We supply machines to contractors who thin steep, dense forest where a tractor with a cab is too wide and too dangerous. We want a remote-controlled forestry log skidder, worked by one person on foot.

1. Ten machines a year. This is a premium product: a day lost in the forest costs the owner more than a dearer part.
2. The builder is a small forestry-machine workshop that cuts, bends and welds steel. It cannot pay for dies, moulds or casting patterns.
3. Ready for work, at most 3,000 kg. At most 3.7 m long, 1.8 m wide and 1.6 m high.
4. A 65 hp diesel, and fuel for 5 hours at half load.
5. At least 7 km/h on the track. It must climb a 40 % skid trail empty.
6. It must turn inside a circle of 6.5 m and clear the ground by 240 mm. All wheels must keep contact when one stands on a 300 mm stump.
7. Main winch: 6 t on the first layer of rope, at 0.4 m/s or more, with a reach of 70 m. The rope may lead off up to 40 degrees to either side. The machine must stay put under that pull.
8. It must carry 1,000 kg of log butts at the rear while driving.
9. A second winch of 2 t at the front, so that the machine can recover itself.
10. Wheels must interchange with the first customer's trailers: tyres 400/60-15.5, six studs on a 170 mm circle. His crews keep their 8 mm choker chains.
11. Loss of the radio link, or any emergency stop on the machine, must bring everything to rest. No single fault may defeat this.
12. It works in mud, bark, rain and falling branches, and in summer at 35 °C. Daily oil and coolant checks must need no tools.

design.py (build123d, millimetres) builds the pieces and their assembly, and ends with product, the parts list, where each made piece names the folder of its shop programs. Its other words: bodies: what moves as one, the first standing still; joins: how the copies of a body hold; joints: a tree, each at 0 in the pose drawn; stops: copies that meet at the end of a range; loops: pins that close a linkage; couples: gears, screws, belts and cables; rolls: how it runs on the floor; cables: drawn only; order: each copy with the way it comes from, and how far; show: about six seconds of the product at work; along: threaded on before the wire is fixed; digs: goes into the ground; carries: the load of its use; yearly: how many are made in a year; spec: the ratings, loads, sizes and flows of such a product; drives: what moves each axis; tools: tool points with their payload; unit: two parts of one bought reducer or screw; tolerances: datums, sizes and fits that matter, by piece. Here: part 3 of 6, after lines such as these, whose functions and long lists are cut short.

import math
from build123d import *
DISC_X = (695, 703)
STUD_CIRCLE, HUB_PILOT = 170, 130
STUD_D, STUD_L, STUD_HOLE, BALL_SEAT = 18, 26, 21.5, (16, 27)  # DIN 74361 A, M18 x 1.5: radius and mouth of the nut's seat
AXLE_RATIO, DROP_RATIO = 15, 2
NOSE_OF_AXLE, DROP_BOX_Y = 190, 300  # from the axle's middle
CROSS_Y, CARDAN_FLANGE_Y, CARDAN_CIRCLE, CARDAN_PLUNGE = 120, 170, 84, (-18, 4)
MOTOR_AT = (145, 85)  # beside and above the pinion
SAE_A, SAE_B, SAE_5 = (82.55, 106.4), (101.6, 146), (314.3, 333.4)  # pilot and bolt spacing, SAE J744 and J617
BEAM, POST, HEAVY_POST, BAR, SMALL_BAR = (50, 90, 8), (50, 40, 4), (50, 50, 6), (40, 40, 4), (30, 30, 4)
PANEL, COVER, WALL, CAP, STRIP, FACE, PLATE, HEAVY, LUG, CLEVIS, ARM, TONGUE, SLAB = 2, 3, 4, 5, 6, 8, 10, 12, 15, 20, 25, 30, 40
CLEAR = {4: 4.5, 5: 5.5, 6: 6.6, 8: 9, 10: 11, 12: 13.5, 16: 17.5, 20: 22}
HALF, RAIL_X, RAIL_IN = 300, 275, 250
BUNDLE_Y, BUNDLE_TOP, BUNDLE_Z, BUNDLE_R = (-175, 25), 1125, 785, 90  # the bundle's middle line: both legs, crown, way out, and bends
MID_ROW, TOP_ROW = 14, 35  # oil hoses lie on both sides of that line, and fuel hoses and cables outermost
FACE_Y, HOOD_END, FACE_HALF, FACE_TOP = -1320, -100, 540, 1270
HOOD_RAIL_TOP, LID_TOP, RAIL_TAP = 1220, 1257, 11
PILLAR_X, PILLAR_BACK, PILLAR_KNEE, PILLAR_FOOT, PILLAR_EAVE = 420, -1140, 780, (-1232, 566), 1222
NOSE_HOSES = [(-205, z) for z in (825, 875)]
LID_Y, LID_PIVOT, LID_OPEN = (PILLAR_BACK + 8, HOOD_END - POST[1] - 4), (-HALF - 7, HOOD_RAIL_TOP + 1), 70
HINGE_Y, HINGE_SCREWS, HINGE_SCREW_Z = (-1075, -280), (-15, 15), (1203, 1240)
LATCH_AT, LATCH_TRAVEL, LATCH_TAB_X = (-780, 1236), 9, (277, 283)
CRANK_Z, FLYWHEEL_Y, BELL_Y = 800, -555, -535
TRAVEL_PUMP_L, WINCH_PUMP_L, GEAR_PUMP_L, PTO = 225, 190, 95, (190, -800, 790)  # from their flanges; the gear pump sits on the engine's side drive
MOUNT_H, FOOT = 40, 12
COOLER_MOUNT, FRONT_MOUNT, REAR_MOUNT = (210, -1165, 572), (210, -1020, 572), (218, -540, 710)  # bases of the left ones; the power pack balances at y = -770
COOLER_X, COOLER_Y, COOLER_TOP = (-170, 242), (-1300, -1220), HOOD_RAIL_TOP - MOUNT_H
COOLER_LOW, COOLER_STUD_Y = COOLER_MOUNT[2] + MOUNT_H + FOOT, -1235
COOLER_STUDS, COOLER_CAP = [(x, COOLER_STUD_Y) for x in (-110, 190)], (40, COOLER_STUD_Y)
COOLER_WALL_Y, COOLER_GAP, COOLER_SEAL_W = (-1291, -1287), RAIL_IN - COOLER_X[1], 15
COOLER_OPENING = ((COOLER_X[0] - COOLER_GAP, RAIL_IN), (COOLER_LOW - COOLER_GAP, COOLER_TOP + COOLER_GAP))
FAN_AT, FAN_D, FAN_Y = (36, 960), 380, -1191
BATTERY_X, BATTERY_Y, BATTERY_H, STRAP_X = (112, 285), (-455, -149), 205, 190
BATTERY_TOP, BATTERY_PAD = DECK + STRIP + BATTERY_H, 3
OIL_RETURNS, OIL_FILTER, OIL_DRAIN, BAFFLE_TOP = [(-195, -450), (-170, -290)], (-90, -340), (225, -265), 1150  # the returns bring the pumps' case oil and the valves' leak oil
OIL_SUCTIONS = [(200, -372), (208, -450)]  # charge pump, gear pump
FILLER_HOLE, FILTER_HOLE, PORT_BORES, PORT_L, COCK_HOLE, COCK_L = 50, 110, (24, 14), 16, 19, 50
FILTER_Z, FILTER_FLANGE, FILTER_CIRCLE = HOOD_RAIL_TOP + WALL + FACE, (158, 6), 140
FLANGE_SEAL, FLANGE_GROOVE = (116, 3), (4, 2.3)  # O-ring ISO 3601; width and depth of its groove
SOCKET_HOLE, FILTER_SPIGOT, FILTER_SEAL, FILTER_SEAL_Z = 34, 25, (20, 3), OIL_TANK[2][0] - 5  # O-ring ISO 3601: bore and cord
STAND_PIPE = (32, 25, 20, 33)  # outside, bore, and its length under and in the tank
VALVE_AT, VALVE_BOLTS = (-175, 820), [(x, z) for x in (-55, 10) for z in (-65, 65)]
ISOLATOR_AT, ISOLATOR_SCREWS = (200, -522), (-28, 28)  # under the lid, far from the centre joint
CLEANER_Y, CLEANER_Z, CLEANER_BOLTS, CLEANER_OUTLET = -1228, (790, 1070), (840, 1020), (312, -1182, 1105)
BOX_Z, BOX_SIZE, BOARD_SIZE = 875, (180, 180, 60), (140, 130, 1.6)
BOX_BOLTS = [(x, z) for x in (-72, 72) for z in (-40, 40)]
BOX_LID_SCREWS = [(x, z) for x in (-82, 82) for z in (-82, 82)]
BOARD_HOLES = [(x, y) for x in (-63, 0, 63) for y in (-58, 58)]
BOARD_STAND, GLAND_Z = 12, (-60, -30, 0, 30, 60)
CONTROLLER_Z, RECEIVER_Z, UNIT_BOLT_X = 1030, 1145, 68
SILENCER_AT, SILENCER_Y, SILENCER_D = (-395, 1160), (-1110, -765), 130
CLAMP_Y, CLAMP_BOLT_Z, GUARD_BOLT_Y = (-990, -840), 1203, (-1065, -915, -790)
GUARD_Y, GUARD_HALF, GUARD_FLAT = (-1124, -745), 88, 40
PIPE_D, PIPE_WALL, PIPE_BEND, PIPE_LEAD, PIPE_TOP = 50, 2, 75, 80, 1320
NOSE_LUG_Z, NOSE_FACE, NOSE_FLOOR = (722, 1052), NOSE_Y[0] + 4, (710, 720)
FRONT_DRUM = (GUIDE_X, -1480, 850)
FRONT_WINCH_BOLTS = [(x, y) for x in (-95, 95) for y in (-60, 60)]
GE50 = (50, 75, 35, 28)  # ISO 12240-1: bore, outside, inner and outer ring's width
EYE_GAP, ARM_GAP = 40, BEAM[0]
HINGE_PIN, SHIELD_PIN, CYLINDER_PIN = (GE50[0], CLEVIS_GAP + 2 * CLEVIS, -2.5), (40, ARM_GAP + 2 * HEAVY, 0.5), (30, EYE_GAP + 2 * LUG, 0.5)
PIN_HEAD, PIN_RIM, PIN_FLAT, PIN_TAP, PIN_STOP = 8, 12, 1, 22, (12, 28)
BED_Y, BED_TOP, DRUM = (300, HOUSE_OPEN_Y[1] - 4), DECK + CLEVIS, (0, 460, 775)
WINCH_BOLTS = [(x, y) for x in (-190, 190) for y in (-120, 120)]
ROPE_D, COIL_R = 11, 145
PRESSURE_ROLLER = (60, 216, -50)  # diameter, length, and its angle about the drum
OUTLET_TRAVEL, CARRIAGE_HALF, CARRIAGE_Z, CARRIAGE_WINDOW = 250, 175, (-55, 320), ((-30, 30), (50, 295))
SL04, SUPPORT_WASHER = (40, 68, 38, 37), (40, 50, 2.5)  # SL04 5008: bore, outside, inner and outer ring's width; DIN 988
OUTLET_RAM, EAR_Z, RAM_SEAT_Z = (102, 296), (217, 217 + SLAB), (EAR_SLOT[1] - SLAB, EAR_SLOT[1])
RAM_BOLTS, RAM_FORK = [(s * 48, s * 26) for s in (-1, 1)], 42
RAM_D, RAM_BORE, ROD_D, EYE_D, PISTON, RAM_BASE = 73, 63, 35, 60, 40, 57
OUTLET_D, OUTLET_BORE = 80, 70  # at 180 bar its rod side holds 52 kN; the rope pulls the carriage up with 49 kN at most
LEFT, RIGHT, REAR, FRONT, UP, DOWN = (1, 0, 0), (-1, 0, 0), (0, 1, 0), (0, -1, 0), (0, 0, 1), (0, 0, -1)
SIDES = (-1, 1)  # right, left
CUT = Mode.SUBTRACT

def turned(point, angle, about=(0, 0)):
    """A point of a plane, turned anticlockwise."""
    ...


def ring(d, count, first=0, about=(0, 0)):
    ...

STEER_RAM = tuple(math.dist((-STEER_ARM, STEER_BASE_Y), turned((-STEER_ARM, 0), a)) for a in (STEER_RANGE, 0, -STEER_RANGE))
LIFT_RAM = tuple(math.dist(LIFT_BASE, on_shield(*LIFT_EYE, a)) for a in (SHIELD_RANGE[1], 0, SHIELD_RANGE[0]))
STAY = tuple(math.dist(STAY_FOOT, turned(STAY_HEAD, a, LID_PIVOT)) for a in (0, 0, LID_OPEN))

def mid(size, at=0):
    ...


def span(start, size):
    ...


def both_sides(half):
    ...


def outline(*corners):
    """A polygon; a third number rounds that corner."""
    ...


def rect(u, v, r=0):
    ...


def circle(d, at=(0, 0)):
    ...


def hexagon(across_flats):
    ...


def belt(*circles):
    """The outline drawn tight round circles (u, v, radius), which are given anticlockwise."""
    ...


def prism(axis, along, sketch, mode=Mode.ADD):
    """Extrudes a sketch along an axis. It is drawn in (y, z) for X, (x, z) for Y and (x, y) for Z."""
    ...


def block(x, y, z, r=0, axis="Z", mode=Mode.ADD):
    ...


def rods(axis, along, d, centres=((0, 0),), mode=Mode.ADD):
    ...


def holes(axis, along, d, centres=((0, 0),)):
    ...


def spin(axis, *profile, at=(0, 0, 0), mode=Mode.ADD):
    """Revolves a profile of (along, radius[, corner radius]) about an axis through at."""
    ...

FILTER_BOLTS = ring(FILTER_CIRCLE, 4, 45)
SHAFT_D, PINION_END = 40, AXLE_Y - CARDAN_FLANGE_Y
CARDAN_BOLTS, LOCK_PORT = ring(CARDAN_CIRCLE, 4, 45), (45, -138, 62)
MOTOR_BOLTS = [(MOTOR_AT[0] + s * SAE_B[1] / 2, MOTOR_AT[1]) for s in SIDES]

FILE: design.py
def make_hub():
    """With its half shaft and side gear; the origin is the axle's middle."""
    back, cap = DISC_X[0] - 14.8, DISC_X[1] + 42
    with BuildPart() as p:
        spin("X", (40, 0), (40, 35), (70, 35), (70, SHAFT_D / 2), (back, SHAFT_D / 2), (back, 105), (DISC_X[0], 105), (DISC_X[0], HUB_PILOT / 2), (cap - 4, HUB_PILOT / 2), (cap, HUB_PILOT / 2 - 4), (cap, 0))
        rods("X", (DISC_X[0], DISC_X[1] + STUD_L), STUD_D, ring(STUD_CIRCLE, 6))
        holes("X", span(cap, -9), 20, ring(64, 6, 30))
        rods("X", span(cap - 9, 7), 15, ring(64, 6, 30))
    return p.part


def make_pinion_shaft():
    with BuildPart() as p:
        spin("Y", (20, 0), (20, 38.5), (80, 38.5), (80, SHAFT_D / 2), (PINION_END - 12, SHAFT_D / 2), (PINION_END - 12, 50), (PINION_END, 50), (PINION_END, 0))
        holes("Y", span(PINION_END, -12), 10, CARDAN_BOLTS)
    return p.part


def make_pinion_tube():
    with BuildPart() as p:
        spin("Y", (NOSE_OF_AXLE, 0), (NOSE_OF_AXLE, 85), (NOSE_OF_AXLE + 15, 85), (NOSE_OF_AXLE + 15, 50), (NOSE_OF_AXLE + 50, 42), (PINION_END - 12.2, 42), (PINION_END - 12.2, 0))
        holes("Y", (NOSE_OF_AXLE, PINION_END), SHAFT_D + 0.1)
    return p.part


DROP_GEAR_Y, DROP_PINION_R = (225, 265), math.hypot(*MOTOR_AT) / (1 + DROP_RATIO)


def make_drop_box():
    """Gear case, and the spring-applied parking brake behind it."""
    room = (DROP_GEAR_Y[0] - 0.2, DROP_GEAR_Y[1] + 0.2)
    with BuildPart() as p:
        prism("Y", (NOSE_OF_AXLE, DROP_BOX_Y), belt((0, 0, 123), (*MOTOR_AT, 67)))
        prism("Y", span(DROP_BOX_Y, -24), belt((*MOTOR_BOLTS[0], 15), (*MOTOR_BOLTS[1], 15)))
        spin("Y", (DROP_BOX_Y, 0), (DROP_BOX_Y, 70), (430, 70), (445, 45), (PINION_END - 12.2, 45), (PINION_END - 12.2, 0))
        holes("Y", (NOSE_OF_AXLE, PINION_END), SHAFT_D + 0.1)
        prism("Y", room, belt((0, 0, 115), (*MOTOR_AT, 59)), CUT)
        holes("Y", (DROP_GEAR_Y[0] - 20, DROP_BOX_Y), 36.1, [MOTOR_AT])
        holes("Y", span(DROP_BOX_Y, -10), SAE_B[0] + 0.1, [MOTOR_AT])
        holes("Y", span(DROP_BOX_Y, -22), 12, MOTOR_BOLTS)
    return p.part


def make_drop_gear():
    with BuildPart() as p:
        rods("Y", DROP_GEAR_Y, round(2 * DROP_RATIO * DROP_PINION_R))
        holes("Y", DROP_GEAR_Y, SHAFT_D)
    return p.part


def make_drop_pinion():
    with BuildPart() as p:
        rods("Y", DROP_GEAR_Y, round(2 * DROP_PINION_R) - 1)
        rods("Y", (DROP_GEAR_Y[0] - 18, DROP_GEAR_Y[1] + 22), 36)
        holes("Y", (DROP_GEAR_Y[0] + 20, DROP_BOX_Y), 22)
    return p.part


def two_bolt_flange(standard, bolt, upright=False):
    """An SAE J744 flange from y = 0 to 14, with its pilot toward -y."""
    pilot, spacing = standard
    ends = ring(spacing, 2, 90 * upright)
    prism("Y", (0, 14), belt((*ends[0], 14), (0, 0, pilot / 2 + 8), (*ends[1], 14), (0, 0, pilot / 2 + 8)))
    rods("Y", (-9, 0), pilot)
    holes("Y", (0, 14), CLEAR[bolt], ends)


MOTOR_PORTS, MOTOR_DRAIN = [(-84, y, 36) for y in (40, 85)], (-70, 175, -24)


def make_travel_motor():
    with BuildPart() as p:
        two_bolt_flange(SAE_B, 12)
        spin("Y", (14, 0), (14, 56), (150, 60), (195, 60, 10), (195, 0))
        block((-72, 0), (20, 105), (16, 56), 8, "X")
        rods("X", (MOTOR_PORTS[0][0], -72), 30, [at[1:] for at in MOTOR_PORTS])
        rods("X", (-82, -40), 18, [(150, 22)])  # speed pickup
        rods("X", (MOTOR_DRAIN[0], -40), 18, [MOTOR_DRAIN[1:]])
        holes("Y", (-9, 160), 22.1)
        holes("Y", (49.8, 140.2), 84)
    return p.part


def make_motor_rotor():
    with BuildPart() as p:
        rods("Y", (-45, 158), 22)
        rods("Y", (50, 140), 80)
    return p.part


def cardan_ears(axis, base):
    """Two ears round the cross on the origin, reaching along y to base."""
    for s in SIDES:
        sketch = belt((0, 0, 16), (base, -16 * math.copysign(1, base), 0), (base, 16 * math.copysign(1, base), 0))
        prism(axis, span(s * 26, s * 15), sketch if axis == "X" else Rot(0, 0, 90) * sketch)
    holes(axis, mid(90), 18.1)


def make_flange_yoke():
    """Its cross lies on the origin, its flange (100, four bolts on 84) toward -y."""
    face = CROSS_Y - CARDAN_FLANGE_Y
    with BuildPart() as p:
        rods("Y", span(face, 8), 100)
        cardan_ears("X", face + 8)
        holes("Y", span(face, 8), CLEAR[10], CARDAN_BOLTS)
    return p.part


def make_cardan_cross():
    with BuildPart() as p:
        for axis in "XZ":
            rods(axis, mid(82), 18)
        block(mid(51.8), mid(22), mid(22), 4, "X")
        block(mid(20), mid(20), mid(51.8), 4)
    return p.part


SPLINE, SPLINE_STOP = 28, (84, 92)


def make_cardan_sleeve():
    with BuildPart() as p:
        block(mid(32), (38, 50), mid(82), 4, "Y")
        cardan_ears("Z", 38)
        rods("Y", (50, 165), 50)
        block(mid(SPLINE + 0.1), (52, 165), mid(SPLINE + 0.1), 4, "Y", CUT)
        holes("Y", (SPLINE_STOP[0] + CARDAN_PLUNGE[0], SPLINE_STOP[1] + CARDAN_PLUNGE[1]), 42)
    return p.part


def make_cardan_spline():
    with BuildPart() as p:
        block(mid(32), (-50, -38), mid(82), 4, "Y")
        cardan_ears("Z", -38)
        block(mid(SPLINE), (SPLINE_STOP[0] - 2 * CROSS_Y, -50), mid(SPLINE), 4, "Y")
        rods("Y", tuple(y - 2 * CROSS_Y for y in SPLINE_STOP), 40)
    return p.part


BALL_R = 33


def make_bearing_inner_ring():
    with BuildPart() as p:
        Sphere(BALL_R)
        Box(80, 80, GE50[2], mode=Mode.INTERSECT)
        Cylinder(GE50[0] / 2, GE50[2], mode=CUT)
    return p.part


def make_bearing_outer_ring():
    with BuildPart() as p:
        Cylinder(GE50[1] / 2, GE50[3])
        Sphere(BALL_R + 0.05, mode=CUT)
    return p.part


RACE = [(15, 30), (15, 26)]  # half of the roller set's outline


def make_roller_inner_ring():
    half = SL04[2] / 2
    with BuildPart() as p:
        spin("Z", *both_sides([*RACE, (half, RACE[1][1]), (half, SL04[0] / 2)]))
    return p.part


def make_roller_outer_ring():
    half, play = SL04[3] / 2, 0.05
    with BuildPart() as p:
        spin("Z", *both_sides([*((z + play, r + play) for z, r in RACE), (half, RACE[1][1] + play), (half, SL04[1] / 2)]))
    return p.part


# ---------------------------------------------------------------- Cylinders, bought
RAM_PORTS = [(0, z) for z in (100, 130)]


def ram_barrel(lengths):
    """From its eye on the origin along +z. The load-holding valve and its pipe lie toward +y."""
    room = (RAM_BASE, RAM_BASE + PISTON + lengths[2] - lengths[0])
    with BuildPart() as p:
        prism("X", mid(EYE_GAP - 1), belt((0, 0, EYE_D / 2), (24, 44, 0), (-24, 44, 0)))
        holes("X", mid(EYE_GAP), CYLINDER_PIN[0])
        spin("Z", (42, 0), (42, RAM_D / 2 - 3), (45, RAM_D / 2), (room[1] + 25, RAM_D / 2), (room[1] + 28, RAM_D / 2 - 3), (room[1] + 28, 0))
        block(mid(36), (28, 60), (82, 148), 4, "Y")
        rods("Y", (60, 72), 18, RAM_PORTS)
        rods("Z", (148, room[1]), 12, [(0, 48)])
        block(mid(20), (33, 58), mid(22, room[1]), 3, "Y")
        holes("Z", room, RAM_BORE)
        holes("Z", span(room[1], 30), ROD_D + 0.1)
    return p.part


def ram_rod(lengths, forked):
    """From its eye on the origin along -z."""
    piston = span(RAM_BASE - lengths[0], PISTON)
    with BuildPart() as p:
        if forked:
            prism("X", mid(CYLINDER_PIN[1]), belt((0, 0, EYE_D / 2), (-20, -104, 0), (20, -104, 0)))
            block(mid(TONGUE + 1), mid(80), (-88, 40), mode=CUT)
            block(span(CYLINDER_PIN[1] / 2, FACE), mid(PIN_STOP[1]), span(-CYLINDER_PIN[0] / 2 - PIN_FLAT - 0.5, -PIN_STOP[0]))  # keeps the pin from turning
        else:
            prism("X", mid(EYE_GAP - 1), belt((0, 0, EYE_D / 2), (-20, -46, 0), (20, -46, 0)))
        holes("X", mid(80), CYLINDER_PIN[0])
        rods("Z", (piston[1], -100 if forked else -44), ROD_D)
        rods("Z", piston, RAM_BORE - 0.1)
    return p.part


def make_steering_barrel():
    return ram_barrel(STEER_RAM)


def make_steering_rod():
    return ram_rod(STEER_RAM, True)


def make_lift_barrel():
    return ram_barrel(LIFT_RAM)


def make_lift_rod():
    return ram_rod(LIFT_RAM, False)


OUTLET_PISTON, OUTLET_PORTS, ROD_THREAD = span(RAM_SEAT_Z[0] - 25, -28), [(0, -68, z) for z in (-135, -165)], (EAR_Z[0], EAR_Z[1] + 21)


def make_outlet_barrel():
    room, flange, r = (OUTLET_PISTON[0] - OUTLET_TRAVEL, OUTLET_PISTON[1]), span(RAM_SEAT_Z[0], -LUG), OUTLET_D / 2
    with BuildPart() as p:
        rods("Z", (room[0] - 10, RAM_SEAT_Z[0]), OUTLET_D)
        prism("Z", flange, belt((*RAM_BOLTS[0], 13), (0, 0, r + 2), (*RAM_BOLTS[1], 13), (0, 0, r + 2)))
        holes("Z", flange, CLEAR[12], RAM_BOLTS)
        block(mid(26), span(4 - r, -22), (OUTLET_PORTS[1][2] - 15, OUTLET_PORTS[0][2] + 15), 3, "Y")
        rods("Y", span(OUTLET_PORTS[0][1], 10), 16, [at[::2] for at in OUTLET_PORTS])
        holes("Z", room, OUTLET_BORE)
        holes("Z", (room[1], RAM_SEAT_Z[0]), ROD_D + 0.1)
    return p.part


def make_outlet_rod():
    with BuildPart() as p:
        rods("Z", OUTLET_PISTON, OUTLET_BORE - 0.1)
        rods("Z", (OUTLET_PISTON[1], EAR_Z[0]), ROD_D)
        rods("Z", span(EAR_Z[0], -26), RAM_FORK - 2)  # self-aligning coupler, which takes up the carriage's play
        rods("Z", ROD_THREAD, 20)
    return p.part


def make_stay_tube():
    room = (30, 42 + STAY[2] - STAY[0])
    with BuildPart() as p:
        prism("X", mid(18), belt((0, 0, 10), (6, 22, 0), (-6, 22, 0)))
        holes("X", mid(18), 10.1)
        rods("Z", (20, room[1] + 25), 18)
        holes("Z", room, 15)
        holes("Z", span(room[1], 25), 8.1)
    return p.part


def make_stay_rod():
    with BuildPart() as p:
        prism("X", mid(18), belt((0, 0, 10), (-6, -22, 0), (6, -22, 0)))
        holes("X", mid(18), 10.1)
        rods("Z", (30 - STAY[0], -20), 8)
        rods("Z", span(30 - STAY[0], 12), 14.9)
    return p.part


def make_shoulder_screw():
    """ISO 7379, 10 x 20, M8; the origin lies on its shoulder."""
    with BuildPart() as p:
        spin("Z", (-13, 0), (-13, 4), (0, 4), (0, 5), (20, 5), (20, 8), (27, 8), (27, 0))
        prism("Z", (23, 27), hexagon(5), CUT)
    return p.part


# ---------------------------------------------------------------- Winches, bought
def coil(half, core, top, rope):
    """Rope wound in layers about x."""
    turns = round(2 * half / rope)
    step = 2 * half / turns
    ridges = [c for k in range(turns) for c in ((half - k * step, top - rope * 0.4), (half - (k + 0.5) * step, top + rope * 0.15, rope * 0.4))]
    with BuildPart() as p:
        spin("X", (half, core), *ridges, (-half, top - rope * 0.4), (-half, core))
    return p.part


WINCH_FOOT = BED_TOP - DRUM[2]
WINCH_PORTS, WINCH_DRAIN = [(x, 0) for x in (190, 235)], (190, -78, 40)
WINCH_BRAKE, WINCH_CLUTCH = (215, 0, 72), (158, 0, 92)  # ports of their release cylinders
PRESSURE_AT = turned((COIL_R + PRESSURE_ROLLER[0] / 2 + 1, 0), PRESSURE_ROLLER[2])

def make_winch_frame():
    """Side plates, piston motor, brake, free-spool clutch and the fixed part of the planetary gear."""
    with BuildPart() as p:
        for s in SIDES:
            prism("X", span(s * 128, s * 20), belt((0, 0, 140), (-145, WINCH_FOOT, 0), (145, WINCH_FOOT, 0)))
            block(span(s * 148, s * 67), mid(290), span(WINCH_FOOT, 16), 6)
        rods("X", mid(256), 150)
        rods("X", mid(256), 26, [(-128, WINCH_FOOT + 18)])
        rods("X", mid(256), 18, [PRESSURE_AT])
        for s in SIDES:
            rods("X", span(s * (PRESSURE_ROLLER[1] / 2 + 0.2), s * 4), 26, [PRESSURE_AT])
        spin("X", (148, 0), (148, 92), (168, 92), (168, 72), (262, 72, 10), (262, 0))
        block((170, 256), (-92, -50), mid(56), 6, "Y")
        rods("Y", (-110, -92), 30, WINCH_PORTS)
        rods("Z", (20, WINCH_DRAIN[2]), 16, [WINCH_DRAIN[:2]])
        spin("X", (-148, 0), (-148, 70), (-160, 60), (-160, 0))
        holes("Z", span(WINCH_FOOT, 16), CLEAR[16], WINCH_BOLTS)
    return p.part


def make_winch_drum():
    with BuildPart() as p:
        spin("X", *both_sides([(115, 90), (115, 165), (127.5, 165), (127.5, 75.1)]))
    return p.part


def make_pressure_roller():
    """It keeps the turns tight and side by side when the rope goes slack."""
    with BuildPart() as p:
        rods("X", mid(PRESSURE_ROLLER[1]), PRESSURE_ROLLER[0])
        holes("X", mid(PRESSURE_ROLLER[1]), 18.1)
    return p.part


def make_main_rope():
    return coil(115, 90, COIL_R, ROPE_D)


def make_rope_hook():
    """Ferrule and keyhole for the choker chain; the rope enters at the origin."""
    with BuildPart() as p:
        spin("Z", (0, 0), (0, 8), (-6, 12), (-36, 12), (-36, 0))
        prism("X", mid(20), belt((0, -52, 25), (0, -76, 20)))
        holes("X", mid(20), 26, [(0, -54)])
        block(mid(20), mid(9), (-80, -54), 4.5, "X", CUT)
    return p.part


FRONT_FOOT = NOSE_FLOOR[1] - FRONT_DRUM[2]
FRONT_PORTS = [(x - FRONT_DRUM[0], z - FRONT_DRUM[2]) for x, z in NOSE_HOSES]
FRONT_COIL_R = 92


def make_front_winch_frame():
    with BuildPart() as p:
        block(mid(220), mid(150), span(FRONT_FOOT, 16), 8)
        for s in SIDES:
            prism("X", span(s * 72, s * 12), belt((0, 0, 85), (-70, FRONT_FOOT + 16, 0), (70, FRONT_FOOT + 16, 0)))
        rods("X", mid(144), 60)
        spin("X", (84, 0), (84, 72), (155, 72, 10), (155, 0))
        spin("X", (-84, 0), (-84, 58), (-130, 58), (-130, 46), (-225, 46), (-225, 0))
        block((-268, -222), (-42, 46), mid(88), 8, "X")  # counterbalance valve; its shuttle opens the brake from whichever hose is fed
        rods("Y", (46, 62), 20, FRONT_PORTS)
        holes("Z", span(FRONT_FOOT, 16), 10, FRONT_WINCH_BOLTS)
    return p.part


def make_front_drum():
    with BuildPart() as p:
        spin("X", *both_sides([(64, 45), (64, 108), (71.5, 108), (71.5, 30.1)]))
    return p.part


def make_front_rope():
    return coil(64, 45, FRONT_COIL_R, 8)


# ---------------------------------------------------------------- Engine bay, bought
BELL_BOLTS, COUPLING_BOLTS = ring(SAE_5[1], 8, 22.5, (0, CRANK_Z)), ring(170, 3, 90, (0, CRANK_Z))
FLYWHEEL_FACE = FLYWHEEL_Y - 30
EXHAUST_AT, EXHAUST_D, EXHAUST_SOCKET, INTAKE_AT = (-262, -1060, 1115), 46, 35, (165, -1010, CLEANER_OUTLET[2])
COOLANT, COOLANT_Y, PULLEYS = [(-110, 1145), (150, 700)], -1108, [(0, CRANK_Z, 68), (185, 850, 33), (-100, 835, 45)]  # crank, alternator, water pump
STARTER_POST, ALTERNATOR_POST, EARTH_STUD, ENGINE_PLUG = (-175, -695, 842), (185, -990, 850), (140, -675, 700), (-90, -645, 1075)
RETURN_STUD, POST_STUD, POST_BASE = (-140, -1015, 780), span(STARTER_POST[1], 18), 22
FUEL_FILTER, FUEL_IN, FUEL_OUT, GLOW_POST = (190, -661), (240, -661, 1112), (213, -745, 935), (-162, -930, 882)
PTO_BOLTS = ring(SAE_A[1], 2, 90, PTO[::2])
TURBO_X, TURBO_Y, TURBO_D, COMPRESSOR_INLET_Y = -180, ((-960, -905), (-875, -825)), 112, -795  # turbine and compressor
AIR_PIPE, CHARGE_PIPE = (50, 50), (40, 60)  # diameter and bend radius
CROSSOVER_Z, AIR_PIPE_Y, CHARGE_PIPE_X = 1205, (-975, -735), (-146, 132)  # both pipes cross over the valve cover


def foot_z(mount):
    return span(mount[2] + MOUNT_H, FOOT)


def drive_pad(face, standard, bolt, at=(0, 0)):
    """The holes for a pump's pilot, shaft and two screws, one above the other."""
    pilot, spacing = standard
    holes("Y", span(face, -10), pilot + 0.1, [at])
    holes("Y", span(face, -50), 22.1, [at])
    holes("Y", span(face, -20), bolt, ring(spacing, 2, 90, at))


def bent_pipe(d, bend, *corners):
    with BuildPart() as p:
        with BuildLine() as way:
            FilletPolyline(*corners, radius=bend)
        with BuildSketch(Plane(corners[0], z_dir=Vector(corners[1]) - Vector(corners[0]))):
            Circle(d / 2)
        sweep(path=way.line)
    return p.part


def make_engine():
    """A four-cylinder turbo diesel of 2.6 l, with an SAE 5 flywheel housing and an SAE A side drive. It has no fan of its own.

    Its air pipe leads from the cleaner's hose to the compressor, and its charge pipe from there to the inlet manifold.
    """
    (intake_x, _, intake_z), turbo_z, (rise, across), charge_y = INTAKE_AT, EXHAUST_AT[2], AIR_PIPE_Y, sum(TURBO_Y[1]) / 2
    air_pipe = bent_pipe(*AIR_PIPE, INTAKE_AT, (intake_x, rise, intake_z), (intake_x, rise + CROSSOVER_Z - intake_z, CROSSOVER_Z), (intake_x, across, CROSSOVER_Z),
                         (TURBO_X + CROSSOVER_Z - turbo_z, across, CROSSOVER_Z), (TURBO_X, across, turbo_z), (TURBO_X, COMPRESSOR_INLET_Y, turbo_z))
    charge_pipe = bent_pipe(*CHARGE_PIPE, (CHARGE_PIPE_X[0], charge_y, turbo_z), *((x, charge_y, CROSSOVER_Z) for x in CHARGE_PIPE_X), (CHARGE_PIPE_X[1], charge_y, 1060))
    with BuildPart() as p:
        block(mid(250), (-1115, -645), (690, 1020), 18)
        prism("Y", (-1095, -675), outline((-85, 592, 15), (85, 592, 15), (115, 690), (-115, 690)))
        block(mid(220), (-1105, -655), (1020, 1110), 14)
        prism("Y", (-1085, -675), outline((-82, 1110), (82, 1110), (70, 1172, 18), (-70, 1172, 18)))
        rods("Z", (1172, 1192), 48, [(15, -1015)])
        spin("Y", (-645, 0), (-645, 150), (-615, 180), (FLYWHEEL_Y, 180), (FLYWHEEL_Y, 0), at=(0, 0, CRANK_Z))
        prism("Y", (-1133, -1105), belt((0, CRANK_Z - 10, 95), PULLEYS[2]))  # front cover
        prism("Y", (-1149, -1137), belt(*PULLEYS))  # belt and pulleys
        rods("Y", (-1137, -1125), 50, [pulley[:2] for pulley in PULLEYS])
        rods("Y", (-1130, -1000), 116, [(182, PULLEYS[1][1])])  # alternator
        rods("Y", (-1000, ALTERNATOR_POST[1]), 14, [ALTERNATOR_POST[::2]])
        block((125, 205), (-905, -705), (870, 1005), 12, "X")  # injection pump
        rods("X", (205, FUEL_OUT[0]), 14, [FUEL_OUT[1:]])
        rods("X", (205, 242), 54, [(-855, 965)])  # speed actuator and fuel solenoid
        spin("Z", (960, 0), (960, 30, 10), (995, 30), (995, 38), (1100, 38), (1100, 0), at=(*FUEL_FILTER, 0))  # fuel filter over its water bowl
        block((100, FUEL_IN[0] - 10), mid(40, FUEL_FILTER[1]), (1100, 1125), 6)
        rods("X", (FUEL_FILTER[0], FUEL_IN[0]), 14, [FUEL_IN[1:]])
        rods("X", (100, EARTH_STUD[0]), 14, [EARTH_STUD[1:]])
        rods("X", (125, 232), 84, [(-935, 770)])  # oil filter
        prism("Y", span(PTO[1], -60), belt((*PTO_BOLTS[1], 16), (*PTO[::2], 50), (*PTO_BOLTS[0], 16), (110, PTO[2] + 60, 0), (110, PTO[2] - 60, 0)))  # side drive
        block((110, 175), (-1000, -695), (1030, 1075), 16, "Y")  # inlet manifold
        block((-150, -110), (-1065, -695), (1035, 1085), 14, "Y")  # exhaust manifold
        for y in TURBO_Y:
            spin("Y", (y[0], 0), (y[0], TURBO_D / 2, 18), (y[1], TURBO_D / 2, 18), (y[1], 0), at=(TURBO_X, 0, turbo_z))
        rods("Y", (-1085, COMPRESSOR_INLET_Y), AIR_PIPE[0], [(TURBO_X, turbo_z)])
        add([air_pipe, charge_pipe])
        rods("X", (EXHAUST_AT[0], TURBO_X), EXHAUST_D, [EXHAUST_AT[1:]])
        holes("X", (EXHAUST_AT[0], -200), EXHAUST_D - 4, [EXHAUST_AT[1:]])
        rods("Y", (-825, -631), 88, [(-165, 770)])  # starter
        rods("Y", (-775, -705), 46, [(-172, 832)])
        block(mid(POST_BASE, STARTER_POST[0]), span(STARTER_POST[1], -10), mid(POST_BASE, STARTER_POST[2]), 2, "Y")
        rods("Y", POST_STUD, 10, [STARTER_POST[::2]])
        rods("X", (RETURN_STUD[0], -100), 18, [RETURN_STUD[1:]])
        block((GLOW_POST[0] - 14, -125), span(GLOW_POST[1], -40), mid(40, GLOW_POST[2]), 4, "Y")  # glow relay
        block((-132, -60), (-1092, -1055), (1100, 1168), 10, "Y")  # thermostat
        block((100, COOLANT[1][0] + 22), (-1092, -1055), mid(44, COOLANT[1][1]), 10, "Y")  # water inlet
        rods("Y", (COOLANT_Y, -1080), 36, COOLANT)
        block(mid(36, ENGINE_PLUG[0]), (-655, ENGINE_PLUG[1]), mid(24, ENGINE_PLUG[2]), 4, "Y")
        for mount, at, web in ((FRONT_MOUNT, FRONT_MOUNT[1], [(125, 720), (100, 700), (150, foot_z(FRONT_MOUNT)[0])]),
                               (REAR_MOUNT, FLYWHEEL_Y - 30, [(172, 820), (160, 820), (160, foot_z(REAR_MOUNT)[0])])):  # feet on block and flywheel housing
            (x, y, _), z = mount, foot_z(mount)
            prism("Y", mid(56, at), [outline(*((s * u, v) for u, v in ((x + 28, z[0]), (x + 28, z[1]), (x - 24, z[1]), *web))) for s in SIDES])
            prism("Z", z, [rect(mid(56, s * x), (at - 28, y + 28)) for s in SIDES])
            holes("Z", z, CLEAR[10], [(s * x, y) for s in SIDES])
        holes("Y", (FLYWHEEL_FACE, FLYWHEEL_Y), SAE_5[0], [(0, CRANK_Z)])
        holes("Y", span(FLYWHEEL_Y, -20), 10, BELL_BOLTS)
        holes("Y", span(FLYWHEEL_FACE, -18), 8, COUPLING_BOLTS)
        drive_pad(PTO[1], SAE_A, 10, PTO[::2])
    return p.part


def make_coupling():
    with BuildPart() as p:
        spin("Y", (0, 11), (0, 100), (8, 100), (8, 68), (26, 62), (26, 32), (38, 32), (38, 11), at=(0, FLYWHEEL_FACE, CRANK_Z))
        holes("Y", span(FLYWHEEL_FACE, 8), CLEAR[8], COUPLING_BOLTS)
    return p.part


def make_bell_housing():
    """The flat kind; the coupling lies in the engine's own housing."""
    length, inside, spigot = BELL_Y - FLYWHEEL_Y, SAE_B[0] / 2 + 0.05, SAE_5[0] / 2 - 0.05
    with BuildPart() as p:
        spin("Y", (0, 180), (length, 180), (length, inside), (0, inside), (0, 140), (-5, 140), (-5, spigot), (0, spigot), at=(0, FLYWHEEL_Y, CRANK_Z))
        holes("Y", (FLYWHEEL_Y, BELL_Y), CLEAR[10], BELL_BOLTS)
        holes("Y", (FLYWHEEL_Y, BELL_Y), 12, ring(SAE_B[1], 2, 0, (0, CRANK_Z)))
    return p.part


TRAVEL_PORTS, WINCH_PUMP_PORTS = [(-100, y, 5) for y in (125, 170)], [(22, y, 84) for y in (123, 168)]
CHARGE_INLET, CHARGE_OUTLET = (80, OIL_SUCTIONS[0][1] - BELL_Y, 36), (-80, 195, 60)
CASE_INLET, CASE_OUTLET = (15, 190, -92), (-92, OIL_RETURNS[0][1] - BELL_Y, 35)
PIPE_X, PIPE_PORT_Y, PIPE_PORT_Z = mid(80), (185, 50), 84  # the charge and the case pipe, on the travel and the winch pump
SENSOR_D, SENSOR_L, CHARGE_SENSOR, WINCH_SENSOR = 20, 55, (-60, 145, 86), (-60, 120, -68)  # pressure sensors in the pumps' gauge ports, and where their plugs end


def make_travel_pump():
    """From the flange on: swash plate and rotating group, port block, charge pump, and the pad for the winch pump."""
    pad, ends = span(TRAVEL_PUMP_L, -20), ring(SAE_B[1], 2, 90)
    with BuildPart() as p:
        two_bolt_flange(SAE_B, 12)
        rods("Y", (-48, 0), 22)
        block(mid(122), (14, pad[0]), (-80, 78), 16, "Y")
        rods("X", mid(170), 60, [(65, -52)])  # servo piston
        block(mid(70), (35, 105), (78, 118), 6)  # proportional control
        rods("X", mid(150), 34, [(70, 99)])
        for x, y, z in TRAVEL_PORTS:  # elbows
            rods("X", (x, -55), 28, [(y, z + 25)])
            rods("Z", span(z, 42), 32, [(x, y)])
        rods("X", (55, CHARGE_INLET[0]), 34, [CHARGE_INLET[1:]])
        rods("X", (CHARGE_OUTLET[0], -50), 14, [CHARGE_OUTLET[1:]])
        rods("X", (CASE_OUTLET[0], -55), 34, [CASE_OUTLET[1:]])
        rods("Z", (CASE_INLET[2], -75), 22, [CASE_INLET[:2]])
        rods("Z", (60, PIPE_PORT_Z), 18, [(x, PIPE_PORT_Y[0]) for x in PIPE_X])
        rods("Z", (-165, -75), 76, [(15, 135)])  # filter of the charge oil
        rods("X", span(CHARGE_SENSOR[0], SENSOR_L), SENSOR_D, [CHARGE_SENSOR[1:]])
        prism("Y", pad, belt((*ends[0], 14), (0, 0, SAE_B[0] / 2 + 8), (*ends[1], 14), (0, 0, SAE_B[0] / 2 + 8)))
        drive_pad(TRAVEL_PUMP_L, SAE_B, 12)
    return p.part


WINCH_CONTROL = (-60, 70, -74)


def make_winch_pump():
    with BuildPart() as p:
        two_bolt_flange(SAE_B, 12, True)
        rods("Y", (-42, 0), 22)
        block(mid(150), (14, WINCH_PUMP_L), mid(120), 16, "Y")
        rods("X", mid(166), 54, [(55, -30)])  # servo piston
        rods("Z", (55, WINCH_PUMP_PORTS[0][2]), 30, [at[:2] for at in WINCH_PUMP_PORTS])
        block((WINCH_CONTROL[0], -18), mid(70, WINCH_CONTROL[1]), (-92, -55), 6)  # proportional control
        rods("Z", (55, PIPE_PORT_Z), 18, [(x, PIPE_PORT_Y[1]) for x in PIPE_X])
        rods("X", span(WINCH_SENSOR[0], SENSOR_L), SENSOR_D, [WINCH_SENSOR[1:]])
    return p.part


GEAR_INLET, GEAR_OUTLET = (OIL_SUCTIONS[1][0] - PTO[0], GEAR_PUMP_L + 15, 22), (62, 33, 0)


def make_gear_pump():
    with BuildPart() as p:
        two_bolt_flange(SAE_A, 10, True)
        rods("Y", (-36, 0), 22)
        block(mid(100), (14, GEAR_PUMP_L), mid(84), 14, "Y")
        rods("Y", (GEAR_PUMP_L, GEAR_INLET[1]), 34, [GEAR_INLET[::2]])
        rods("X", (40, GEAR_OUTLET[0] + 12), 26, [(55, GEAR_OUTLET[2])])  # elbow
        rods("Y", (GEAR_OUTLET[1], 55), 20, [GEAR_OUTLET[::2]])
    return p.part


def make_rubber_mount():
    with BuildPart() as p:
        spin("Z", (0, 0), (0, 30), (4, 30), (MOUNT_H / 2, 26, 30), (MOUNT_H - 4, 30), (MOUNT_H, 30), (MOUNT_H, 5), (MOUNT_H + 26, 5), (MOUNT_H + 26, 0))
        holes("Z", (0, 14), 10)
    return p.part


COOLER_OIL, COOLER_STUD_Z = [(x, COOLER_Y[1] + 20, z) for x, z in ((-145, 720), (222, 1150))], span(COOLER_TOP, 12)  # inlet, outlet
FAN_HUB_Y, FAN_GUARD_Y, FAN_MOTOR_END = span(FAN_Y - 24, 10), FAN_Y + 30, FAN_Y + 52
FAN_INLET, FAN_OUTLET, FAN_DRAIN = ((FAN_AT[0] + x, FAN_MOTOR_END - 11, FAN_AT[1] + z) for x, z in ((60, 0), (-60, 14), (-60, -14)))


def make_cooler():
    """Radiator and oil cooler, with shroud, finger guard and fan motor."""
    (x0, x1), (y0, y1), at, (x, y, _), foot, r = COOLER_X, COOLER_Y, (FAN_AT[0], 0, FAN_AT[1]), COOLER_MOUNT, foot_z(COOLER_MOUNT), FAN_D / 2 + 4
    neck, (hub, motor) = HOOD_RAIL_TOP + 14, FAN_HUB_Y
    with BuildPart() as p:
        block(COOLER_X, COOLER_Y, (COOLER_LOW, COOLER_TOP), 4, "X")
        prism("Y", (y0, y0 + 6), [rect((x0 + 14, x1 - 14), mid(10, z)) for z in range(700, 1110, 20)], CUT)
        rods("Z", span(COOLER_TOP, -8), 60, [*COOLER_STUDS, COOLER_CAP])
        spin("Z", (COOLER_TOP, 0), (COOLER_TOP, 21), (neck, 21), (neck, 28), (neck + 16, 28, 4), (neck + 16, 0), at=(*COOLER_CAP, 0))
        rods("Z", COOLER_STUD_Z, 10, COOLER_STUDS)
        prism("Z", foot, outline(*both_sides([(x + 28, y1 - 50), (x + 28, y + 28, 10), (x - 40, y + 28, 10), (x - 40, y1)])))
        holes("Z", foot, CLEAR[10], [(s * x, y) for s in SIDES])
        spin("Y", (y1, r), (y1, r + 10), (motor, r + 4), (FAN_GUARD_Y, r + 4), (FAN_GUARD_Y, r), at=at)
        block(mid(2 * r + 4, FAN_AT[0]), span(FAN_GUARD_Y, -8), mid(18, FAN_AT[1]))
        block(mid(18, FAN_AT[0]), span(FAN_GUARD_Y, -8), mid(2 * r + 4, FAN_AT[1]))
        prism("Y", span(FAN_GUARD_Y, -3), [Face(circle(d + 6, FAN_AT), [circle(d, FAN_AT)]) for d in range(114, FAN_D - 10, 26)])
        spin("Y", (hub - 4, 0), (hub - 4, 14), (hub, 14), (hub, 8), (motor, 8), (motor, 48), (FAN_MOTOR_END, 48), (FAN_MOTOR_END, 0), at=at)
        for fitting in (FAN_INLET, FAN_OUTLET, FAN_DRAIN):
            rods("X", sorted((fitting[0], FAN_AT[0])), 18, [fitting[1:]])
        rods("Y", span(y1, 25), 36, COOLANT)
        rods("Y", (y1, COOLER_OIL[0][1]), 26, [fitting[::2] for fitting in COOLER_OIL])
    return p.part


def make_cooler_seal():
    """Drawn squeezed, from 12."""
    with BuildPart() as p:
        prism("Y", span(COOLER_WALL_Y[0] - 4, COOLER_SEAL_W), Face(rect(*COOLER_OPENING).outer_wire(), [rect(COOLER_X, (COOLER_LOW, COOLER_TOP)).outer_wire()]))
    return p.part


def make_fan():
    """Its hub is a cup over the motor."""
    front, back, rim = FAN_HUB_Y[0] + 0.2, FAN_HUB_Y[1] - 0.2, FAN_Y + 20
    with BuildPart() as p:
        spin("Y", (front, 8.05), (front, 66), (rim, 66), (rim, 51), (back, 51), (back, 8.05))
        add([Pos(0, FAN_Y, 0) * Rot(0, k * 360 / 7, 0) * Rot(0, 0, 28) * Solid.make_box(72, 3, FAN_D / 2 - 58, Plane((-36, -1.5, 55))) for k in range(7)])
    return p.part


def make_air_cleaner():
    (low, top), wall, (x, y, z) = CLEANER_Z, PILLAR_BACK - WALL, CLEANER_OUTLET
    with BuildPart() as p:
        spin("Z", (low, 0), (low, 66, 12), (low + 70, 66), (low + 70, 62), (top, 62, 10), (top, 36), (z + 28, 36, 12), (z + 28, 0), at=(PILLAR_X, CLEANER_Y, 0))
        prism("Z", mid(50, z), belt((PILLAR_X, CLEANER_Y, 30), (x + 42, y, 25)))
        rods("X", (x, x + 42), 46, [(y, z)])
        for h in CLEANER_BOLTS:
            prism("Z", mid(24, h), belt((PILLAR_X, CLEANER_Y, 69), (PILLAR_X + 25, wall, 0), (PILLAR_X - 25, wall, 0)))
        holes("Y", span(wall, -12), 6, [(PILLAR_X, h) for h in CLEANER_BOLTS])
    return p.part


def make_silencer():
    (x, z), (y0, y1), r, mouth = SILENCER_AT, SILENCER_Y, SILENCER_D / 2, EXHAUST_AT[0] + EXHAUST_SOCKET
    with BuildPart() as p:
        spin("Y", (y0, 0), (y0, r, 10), (y1 - 14, r, 10), (y1 - 14, PIPE_D / 2 + 3), (y1 - 4, PIPE_D / 2 + 3), (y1 - 4, 0), at=(x, 0, z))
        rods("X", (x, EXHAUST_AT[0]), EXHAUST_D, [EXHAUST_AT[1:]])
        rods("X", (EXHAUST_AT[0] - 4, mouth), EXHAUST_D + 4, [EXHAUST_AT[1:]])  # socket over the turbine's outlet
        for k in range(7):  # bellows, since the engine stands on rubber
            rods("X", span(EXHAUST_AT[0] - 10 - 8 * k, -4), 56, [EXHAUST_AT[1:]])
        for y in CLAMP_Y:
            rods("Y", mid(26, y), SILENCER_D + 4, [SILENCER_AT])
            prism("Y", mid(26, y), outline((x + 50, z + 16), (-HALF, z + 16), (-HALF, CLAMP_BOLT_Z + 11), (-HALF - 4, CLAMP_BOLT_Z + 11), (-HALF - 4, z + 20), (x + 50, z + 20)))
        rods("X", (x - GUARD_HALF + PANEL, x - r + 4), 16, [(y, z) for y in GUARD_BOLT_Y])
        spin("Y", (y0 + 2, 0), (y0 + 2, r - 2, 8), (y1 - 16, r - 2, 8), (y1 - 16, 0), at=(x, 0, z), mode=CUT)
        holes("Y", (y1 - 20, y1), PIPE_D + 0.2, [SILENCER_AT])
        holes("X", (x, mouth), EXHAUST_D - 4, [EXHAUST_AT[1:]])
        holes("X", (EXHAUST_AT[0], mouth), EXHAUST_D, [EXHAUST_AT[1:]])
        holes("X", span(-HALF, -4), CLEAR[6], [(y, CLAMP_BOLT_Z) for y in CLAMP_Y])
        holes("X", span(x - GUARD_HALF + PANEL, 12), 6, [(y, z) for y in GUARD_BOLT_Y])
    return p.part


def make_exhaust_clamp():
    """It draws the silencer's socket tight on the turbine's outlet."""
    d = EXHAUST_D + 4
    with BuildPart() as p:
        rods("X", mid(22), d + 4)
        block(mid(22), mid(26), span(d / 2, 16), 3, "X")
        holes("X", mid(22), d)
    return p.part


def make_rain_cap():
    """The origin is the middle of the pipe's mouth."""
    with BuildPart() as p:
        rods("Z", (-24, -2), PIPE_D + 6)
        holes("Z", (-24, -2), PIPE_D)
        block(mid(10), (-52, -26), (-22, 16), 4, "X")
        prism("X", mid(4), outline((-30, 74, 3), (-40, 76, 3), (-54, 14), (-88, -30, 6), (-66, -40, 6), (-34, 10)))
        spin("Y", (-31, 0), (-31, 31), (-23, 32), (-23, 30), (-29, 29), (-29, 0), at=(0, 0, 68))
    return p.part


DIPSTICK = 170


def make_filler_cap():
    with BuildPart() as p:
        spin("Z", (-60, 0), (-60, 24), (0, 24), (0, 33), (3, 33), (3, 24), (9, 24), (9, 30), (27, 30, 6), (27, 0))
        rods("Z", (-DIPSTICK, -60), 5, [(16, 0)])
    return p.part


def weld_coupling(inside):
    r = inside / 2
    with BuildPart() as p:
        spin("Z", (0, r), (0, r + 5), (PORT_L - 1, r + 5), (PORT_L, r + 4), (PORT_L, r))
    return p.part


def make_tank_port():
    return weld_coupling(PORT_BORES[0])


def make_leak_port():
    return weld_coupling(PORT_BORES[1])


def make_stand_pipe():
    """It draws from above the sludge on the tank's floor."""
    d, inside, under, within = STAND_PIPE
    with BuildPart() as p:
        rods("Z", (-within, under), d)
        rods("Z", (0, 4), d + 10)
        holes("Z", (-within, under), inside)
    return p.part


def cock(shut):
    """A ball valve, welded on z = 0."""
    with BuildPart() as p:
        spin("Z", (0, 0), (0, 13), (10, 13), (12, 17), (36, 17), (38, 11), (COCK_L, 11), (COCK_L, 0))
        rods("Y", (0, 28), 10, [(0, 24)])
        block((-50, 8) if shut else mid(16), (24, 28), mid(16, 24) if shut else (16, 74), 4, "Y")
        holes("Z", (0, 14 if shut else COCK_L), 15)
    return p.part


def make_fuel_cock():
    return cock(False)


def make_drain_cock():
    return cock(True)


def make_fuel_check_valve():
    """It is welded on z = 0, and opens toward the tank."""
    with BuildPart() as p:
        rods("Z", (0, COCK_L), 22)
        rods("Z", (0, 10), 26)
        prism("Z", (10, 36), hexagon(27))
        holes("Z", (0, 14), 15)
        holes("Z", span(COCK_L, -14), 15)
    return p.part


SOCKET_INLET = (0, 35, 35)


def make_filter_socket():
    """It is welded under the tank's floor, z = 0, and takes the filter's spigot."""
    with BuildPart() as p:
        spin("Z", (-6, 0), (-6, SOCKET_HOLE / 2), (0, SOCKET_HOLE / 2), (0, 20), (52, 20), (52, 0))
        rods("Y", (0, SOCKET_INLET[1]), 26, [SOCKET_INLET[::2]])
        spin("Z", (-6, 0), (-6, FILTER_SPIGOT / 2 + 1.5), (-2, FILTER_SPIGOT / 2), (46, FILTER_SPIGOT / 2), (46, 0), mode=CUT)
        holes("Y", (0, SOCKET_INLET[1]), 15, [SOCKET_INLET[::2]])
    return p.part


def make_return_filter():
    """Its flange is screwed down on z = 0, and an O-ring seals its spigot in the floor's socket. Taken out, it leaves the tank open for cleaning."""
    r, spigot, seal = FILTER_HOLE / 2, (FILTER_SPIGOT - 0.1) / 2, FILTER_SEAL_Z - FILTER_Z
    tip, bowl, groove, (flange, thick) = seal - 10, seal + 21, FILTER_SEAL[0] / 2, FILTER_FLANGE
    with BuildPart() as p:
        spin("Z", (tip, 0), (tip, spigot - 1), (tip + 2, spigot), (seal - 2, spigot), (seal - 2, groove), (seal + 2, groove), (seal + 2, spigot), (bowl, spigot), (bowl, 40, 10),
             (-20, 40), (-20, r - 1), (0, r - 1), (0, flange / 2), (thick, flange / 2), (thick, r + 4), (11, r + 4, 3), (11, 0))
        prism("Z", (11, 18), hexagon(32))
        prism("Z", (0, FLANGE_GROOVE[1]), Face(circle(sum(FLANGE_SEAL) + FLANGE_GROOVE[0]), [circle(sum(FLANGE_SEAL) - FLANGE_GROOVE[0])]), CUT)
        holes("Z", (0, thick), CLEAR[6], FILTER_BOLTS)
        holes("Z", (tip, bowl + 20), 15)
    return p.part


def o_ring(inside, cord):
    with BuildPart() as p:
        Torus((inside + cord) / 2, cord / 2)
    return p.part


def make_filter_seal():
    return o_ring(*FILTER_SEAL)


def make_flange_seal():
    return o_ring(*FLANGE_SEAL)


BATTERY_POSTS = [(BATTERY_X[1] - 35, y) for y in (BATTERY_Y[0] + 35, BATTERY_Y[1] - 45)]


def make_battery():
    with BuildPart() as p:
        block((BATTERY_X[0] + 3, BATTERY_X[1] - 3), (BATTERY_Y[0] + 3, BATTERY_Y[1] - 3), span(BATTERY_TOP - 25, 25 - BATTERY_H), 8)
        block(BATTERY_X, BATTERY_Y, span(BATTERY_TOP, -25), 3, "X")
        rods("Z", span(BATTERY_TOP, 20), 18, BATTERY_POSTS)
    return p.part


def make_battery_pad():
    """Drawn squeezed, from 4."""
    with BuildPart() as p:
        block(mid(36, STRAP_X), mid(200, sum(BATTERY_Y) / 2), span(BATTERY_TOP, BATTERY_PAD))
    return p.part


BATTERY_FUSE, STARTER_FUSES = (0, -52, 12), [(x, -30, 40) for x in (-13, 13)]  # where their leads leave


def make_battery_fuse():
    """It clamps the plus post, on the origin, and surrounds it."""
    with BuildPart() as p:
        block(mid(32), (BATTERY_FUSE[1], 16), (2, 20), 8)
        holes("Z", (0, 20), 18)
    return p.part


def make_starter_fuses():
    """Its lug lies on the starter's post, on the origin; two lips straddle the post's square base."""
    with BuildPart() as p:
        prism("Y", (0, 3), belt((0, 0, 12), *((x, z, 11) for x, _, z in STARTER_FUSES[::-1])))
        for x, y, z in STARTER_FUSES:
            block(mid(20, x), (y, 0), mid(20, z), 4, "Y")
        prism("Y", (-6, 3), [rect(span(s * (POST_BASE / 2 + 0.1), 2 * s), mid(18)) for s in SIDES])
        holes("Y", (0, 3), CLEAR[10])
    return p.part


# Each block has four galleries: P from the gear pump, T to the cooler and filter, X from the charge pump, and L straight to the tank.
# Its proportional sections lie between P and T, and its brake, lock and clutch valves between X and L.
VALVE_DEPTH, VALVE_W, VALVE_FITTING = 96, 140, 12
LINK_Y, LINK_Z, LINK_ROWS = BUNDLE_Y[0] - (HOOD_END - POST[2] - WALL), VALVE_AT[1] - BUNDLE_Z, 2 * (MID_ROW, -MID_ROW)  # the links face their strands of the bundle


def valve_ports(rows, columns, side):
    """The mouths by name: on the face, column by column, and on the inner side at (y, z)."""
    return {**{name: ((x, -VALVE_DEPTH - VALVE_FITTING, z), FRONT) for x, names in zip((-35, 5, 45), columns) for z, name in zip(rows, names)},
            **{name: ((VALVE_W / 2 + VALVE_FITTING, *at), LEFT) for name, at in side.items()}}


FRONT_VALVE_PORTS = valve_ports((-60, -10, 40, 90), (("T", "winch A", "winch B", "P"), ("steering A", "lock", "L"), ("steering B", "brake", "X", "fan drain")),
                                {f"{name} link": (LINK_Y - row, z) for name, row, z in zip("PTXL", LINK_ROWS, (77, 77, 102, 102))})
REAR_VALVE_PORTS = valve_ports((-50, 0, 50), (("right lift A", "right lift B", "outlet A"), ("left lift A", "left lift B", "outlet B"), ("brake", "winch drain", "lock")),
                               {"clutch": (-75, -50), **{f"{name} link": (y, LINK_Z - row) for name, row, y in zip("PTXL", LINK_ROWS, (-74, -74, -49, -49))}})
FRONT_VALVE_Z, REAR_VALVE_Z, COIL_L, COILS = (-85, 115), mid(160), 45, [(x, -50) for x in (-45, 0)]


def valve_block(z, ports, on_off):
    """Two proportional sections with shock valves, and three on/off valves that work each by itself. It hangs on y = 0."""
    with BuildPart() as p:
        block(mid(VALVE_W), (-VALVE_DEPTH, 0), z, 6, "Y")
        rods("Z", (z[0] - COIL_L, z[1] + COIL_L), 36, COILS)
        rods("Z", on_off, 26, [(45, y) for y in (-18, -48, -78)])
        rods("Y", span(-VALVE_DEPTH, -VALVE_FITTING), 22, [at[::2] for at, way in ports.values() if way == FRONT])
        rods("X", span(VALVE_W / 2, VALVE_FITTING), 20, [at[1:] for at, way in ports.values() if way == LEFT])
        holes("Y", (-16, 0), 8, VALVE_BOLTS)
    return p.part


def make_front_valve_block():
    return valve_block(FRONT_VALVE_Z, FRONT_VALVE_PORTS, span(FRONT_VALVE_Z[0], -42))


def make_rear_valve_block():
    return valve_block(REAR_VALVE_Z, REAR_VALVE_PORTS, span(REAR_VALVE_Z[1], 42))


# ---------------------------------------------------------------- Electrics, bought. Units hang on y = 0 and reach toward -y.
GLAND_Y = -40


def make_control_box():
    (w, h, d), floor = BOX_SIZE, -COVER
    with BuildPart() as p:
        block(mid(w), (-d, 0), mid(h), 6, "Y")
        block(mid(w - 8), (-d, floor), mid(h - 8), 3, "Y", CUT)
        rods("Y", (-d, floor), 13, BOX_LID_SCREWS)
        rods("Y", (-11, floor), 13, BOX_BOLTS)
        rods("Y", span(floor, -BOARD_STAND), 9, BOARD_HOLES)
        holes("Y", span(-d, 12), 4, BOX_LID_SCREWS)
        holes("Y", (-9, 0), 6, BOX_BOLTS)
        holes("Y", span(floor - BOARD_STAND, 10), 4, BOARD_HOLES)
        holes("X", span(w / 2, -4), 16, [(GLAND_Y, z) for z in GLAND_Z])
    return p.part


def make_control_box_lid():
    w, h, d = BOX_SIZE
    with BuildPart() as p:
        block(mid(w), span(-d, -4), mid(h), 6, "Y")
        holes("Y", span(-d, -4), CLEAR[4], BOX_LID_SCREWS)
    return p.part


UNIT_PLUGS = [(-30, z) for z in (-30, 0, 30)]


def sealed_unit(depth):
    with BuildPart() as p:
        block(mid(160), (-depth, 0), mid(96), 8, "Y")
        prism("Y", span(-depth, 6), [rect(mid(130), mid(6, z)) for z in range(-36, 37, 12)], CUT)
        rods("X", (80, 98), 20, UNIT_PLUGS)
        holes("Y", (-12, 0), 6, [(s * UNIT_BOLT_X, 0) for s in SIDES])
    return p.part


def make_controller():
    return sealed_unit(44)


def make_receiver():
    return sealed_unit(56)


def make_antenna():
    with BuildPart() as p:
        spin("Z", (-16, 0), (-16, 3), (0, 3), (0, 24), (20, 20, 8), (20, 0))
    return p.part


def make_isolator():
    with BuildPart() as p:
        block(mid(46), (-40, 0), mid(74), 10, "Y")
        rods("Y", (0, 16), 22)
        block(mid(6), (10, 30), mid(22), 2, "Y")
        rods("Y", (-56, -40), 10, [(s * 12, 0) for s in SIDES])
        holes("Y", (-12, 0), 6, [(0, z) for z in ISOLATOR_SCREWS])
    return p.part


def make_stop_button():
    with BuildPart() as p:
        spin("Z", (-45, 0), (-45, 9.5), (-14, 9.5), (-14, 11), (0, 11), (0, 15), (8, 15), (8, 10), (16, 10), (16, 20), (24, 20, 4), (29, 0))
    return p.part


def make_button_nut():
    with BuildPart() as p:
        prism("Z", (0, 7), hexagon(27))
        holes("Z", (0, 7), 22)
    return p.part


def make_gland():
    with BuildPart() as p:
        spin("Z", (-8, 4.7), (-8, 8), (3.5, 8), (3.5, 7.6), (5.5, 7.6), (5.5, 10.6), (20, 10.6), (25, 7.6), (25, 4.7))
        prism("Z", (0, 3.5), Face(hexagon(19).outer_wire(), [circle(12)]))
    return p.part


# ---------------------------------------------------------------- Fittings and fasteners, bought
def hinge_leaf(way):
    """The pin lies along y; the leaf reaches up (1) or down (-1)."""
    block((2, 7), mid(50), span(way * 7, way * 22), 2, "X")
    holes("X", (2, 7), CLEAR[6], [(y, HINGE_SCREW_Z[way > 0] - LID_PIVOT[1]) for y in HINGE_SCREWS])


def make_hinge_frame_leaf():
    with BuildPart() as p:
        hinge_leaf(-1)
        for s in SIDES:
            prism("Y", span(s * 12, s * 13), belt((0, 0, 6), (2, -9, 0), (6.5, -9, 0)))
        rods("Y", mid(50), 6)
    return p.part


def make_hinge_lid_leaf():
    with BuildPart() as p:
        hinge_leaf(1)
        prism("Y", mid(23.6), belt((0, 0, 6), (6.5, 9, 0), (2, 9, 0)))
        holes("Y", mid(24), 6.1)
    return p.part


def make_lid_buffer():
    with BuildPart() as p:
        spin("Z", (-8, 0), (-8, 3), (0, 3), (0, 10), (LID_TOP - COVER - HOOD_RAIL_TOP, 7), (LID_TOP - COVER - HOOD_RAIL_TOP, 0))
    return p.part


LATCH_THREAD = (0, -14)


def make_latch_body():
    """Its hexagon stands on z = 0, outside the lid."""
    with BuildPart() as p:
        rods("Z", LATCH_THREAD, 12)
        prism("Z", (0, 6), hexagon(17))
        holes("Z", (LATCH_THREAD[1], 6), 6.1)
        holes("Z", span(-10, 3 + LATCH_TRAVEL), 8.4)
    return p.part


def make_latch_bolt():
    tip = LATCH_TAB_X[0] - HALF - 1
    with BuildPart() as p:
        spin("Z", (tip, 0), (tip, 2.2), (tip + 0.8, 3), (-10, 3), (-10, 4.1), (-7, 4.1), (-7, 3), (6.5, 3), (6.5, 6), (13, 6), (16, 12, 1), (22, 12, 3), (22, 0))
    return p.part
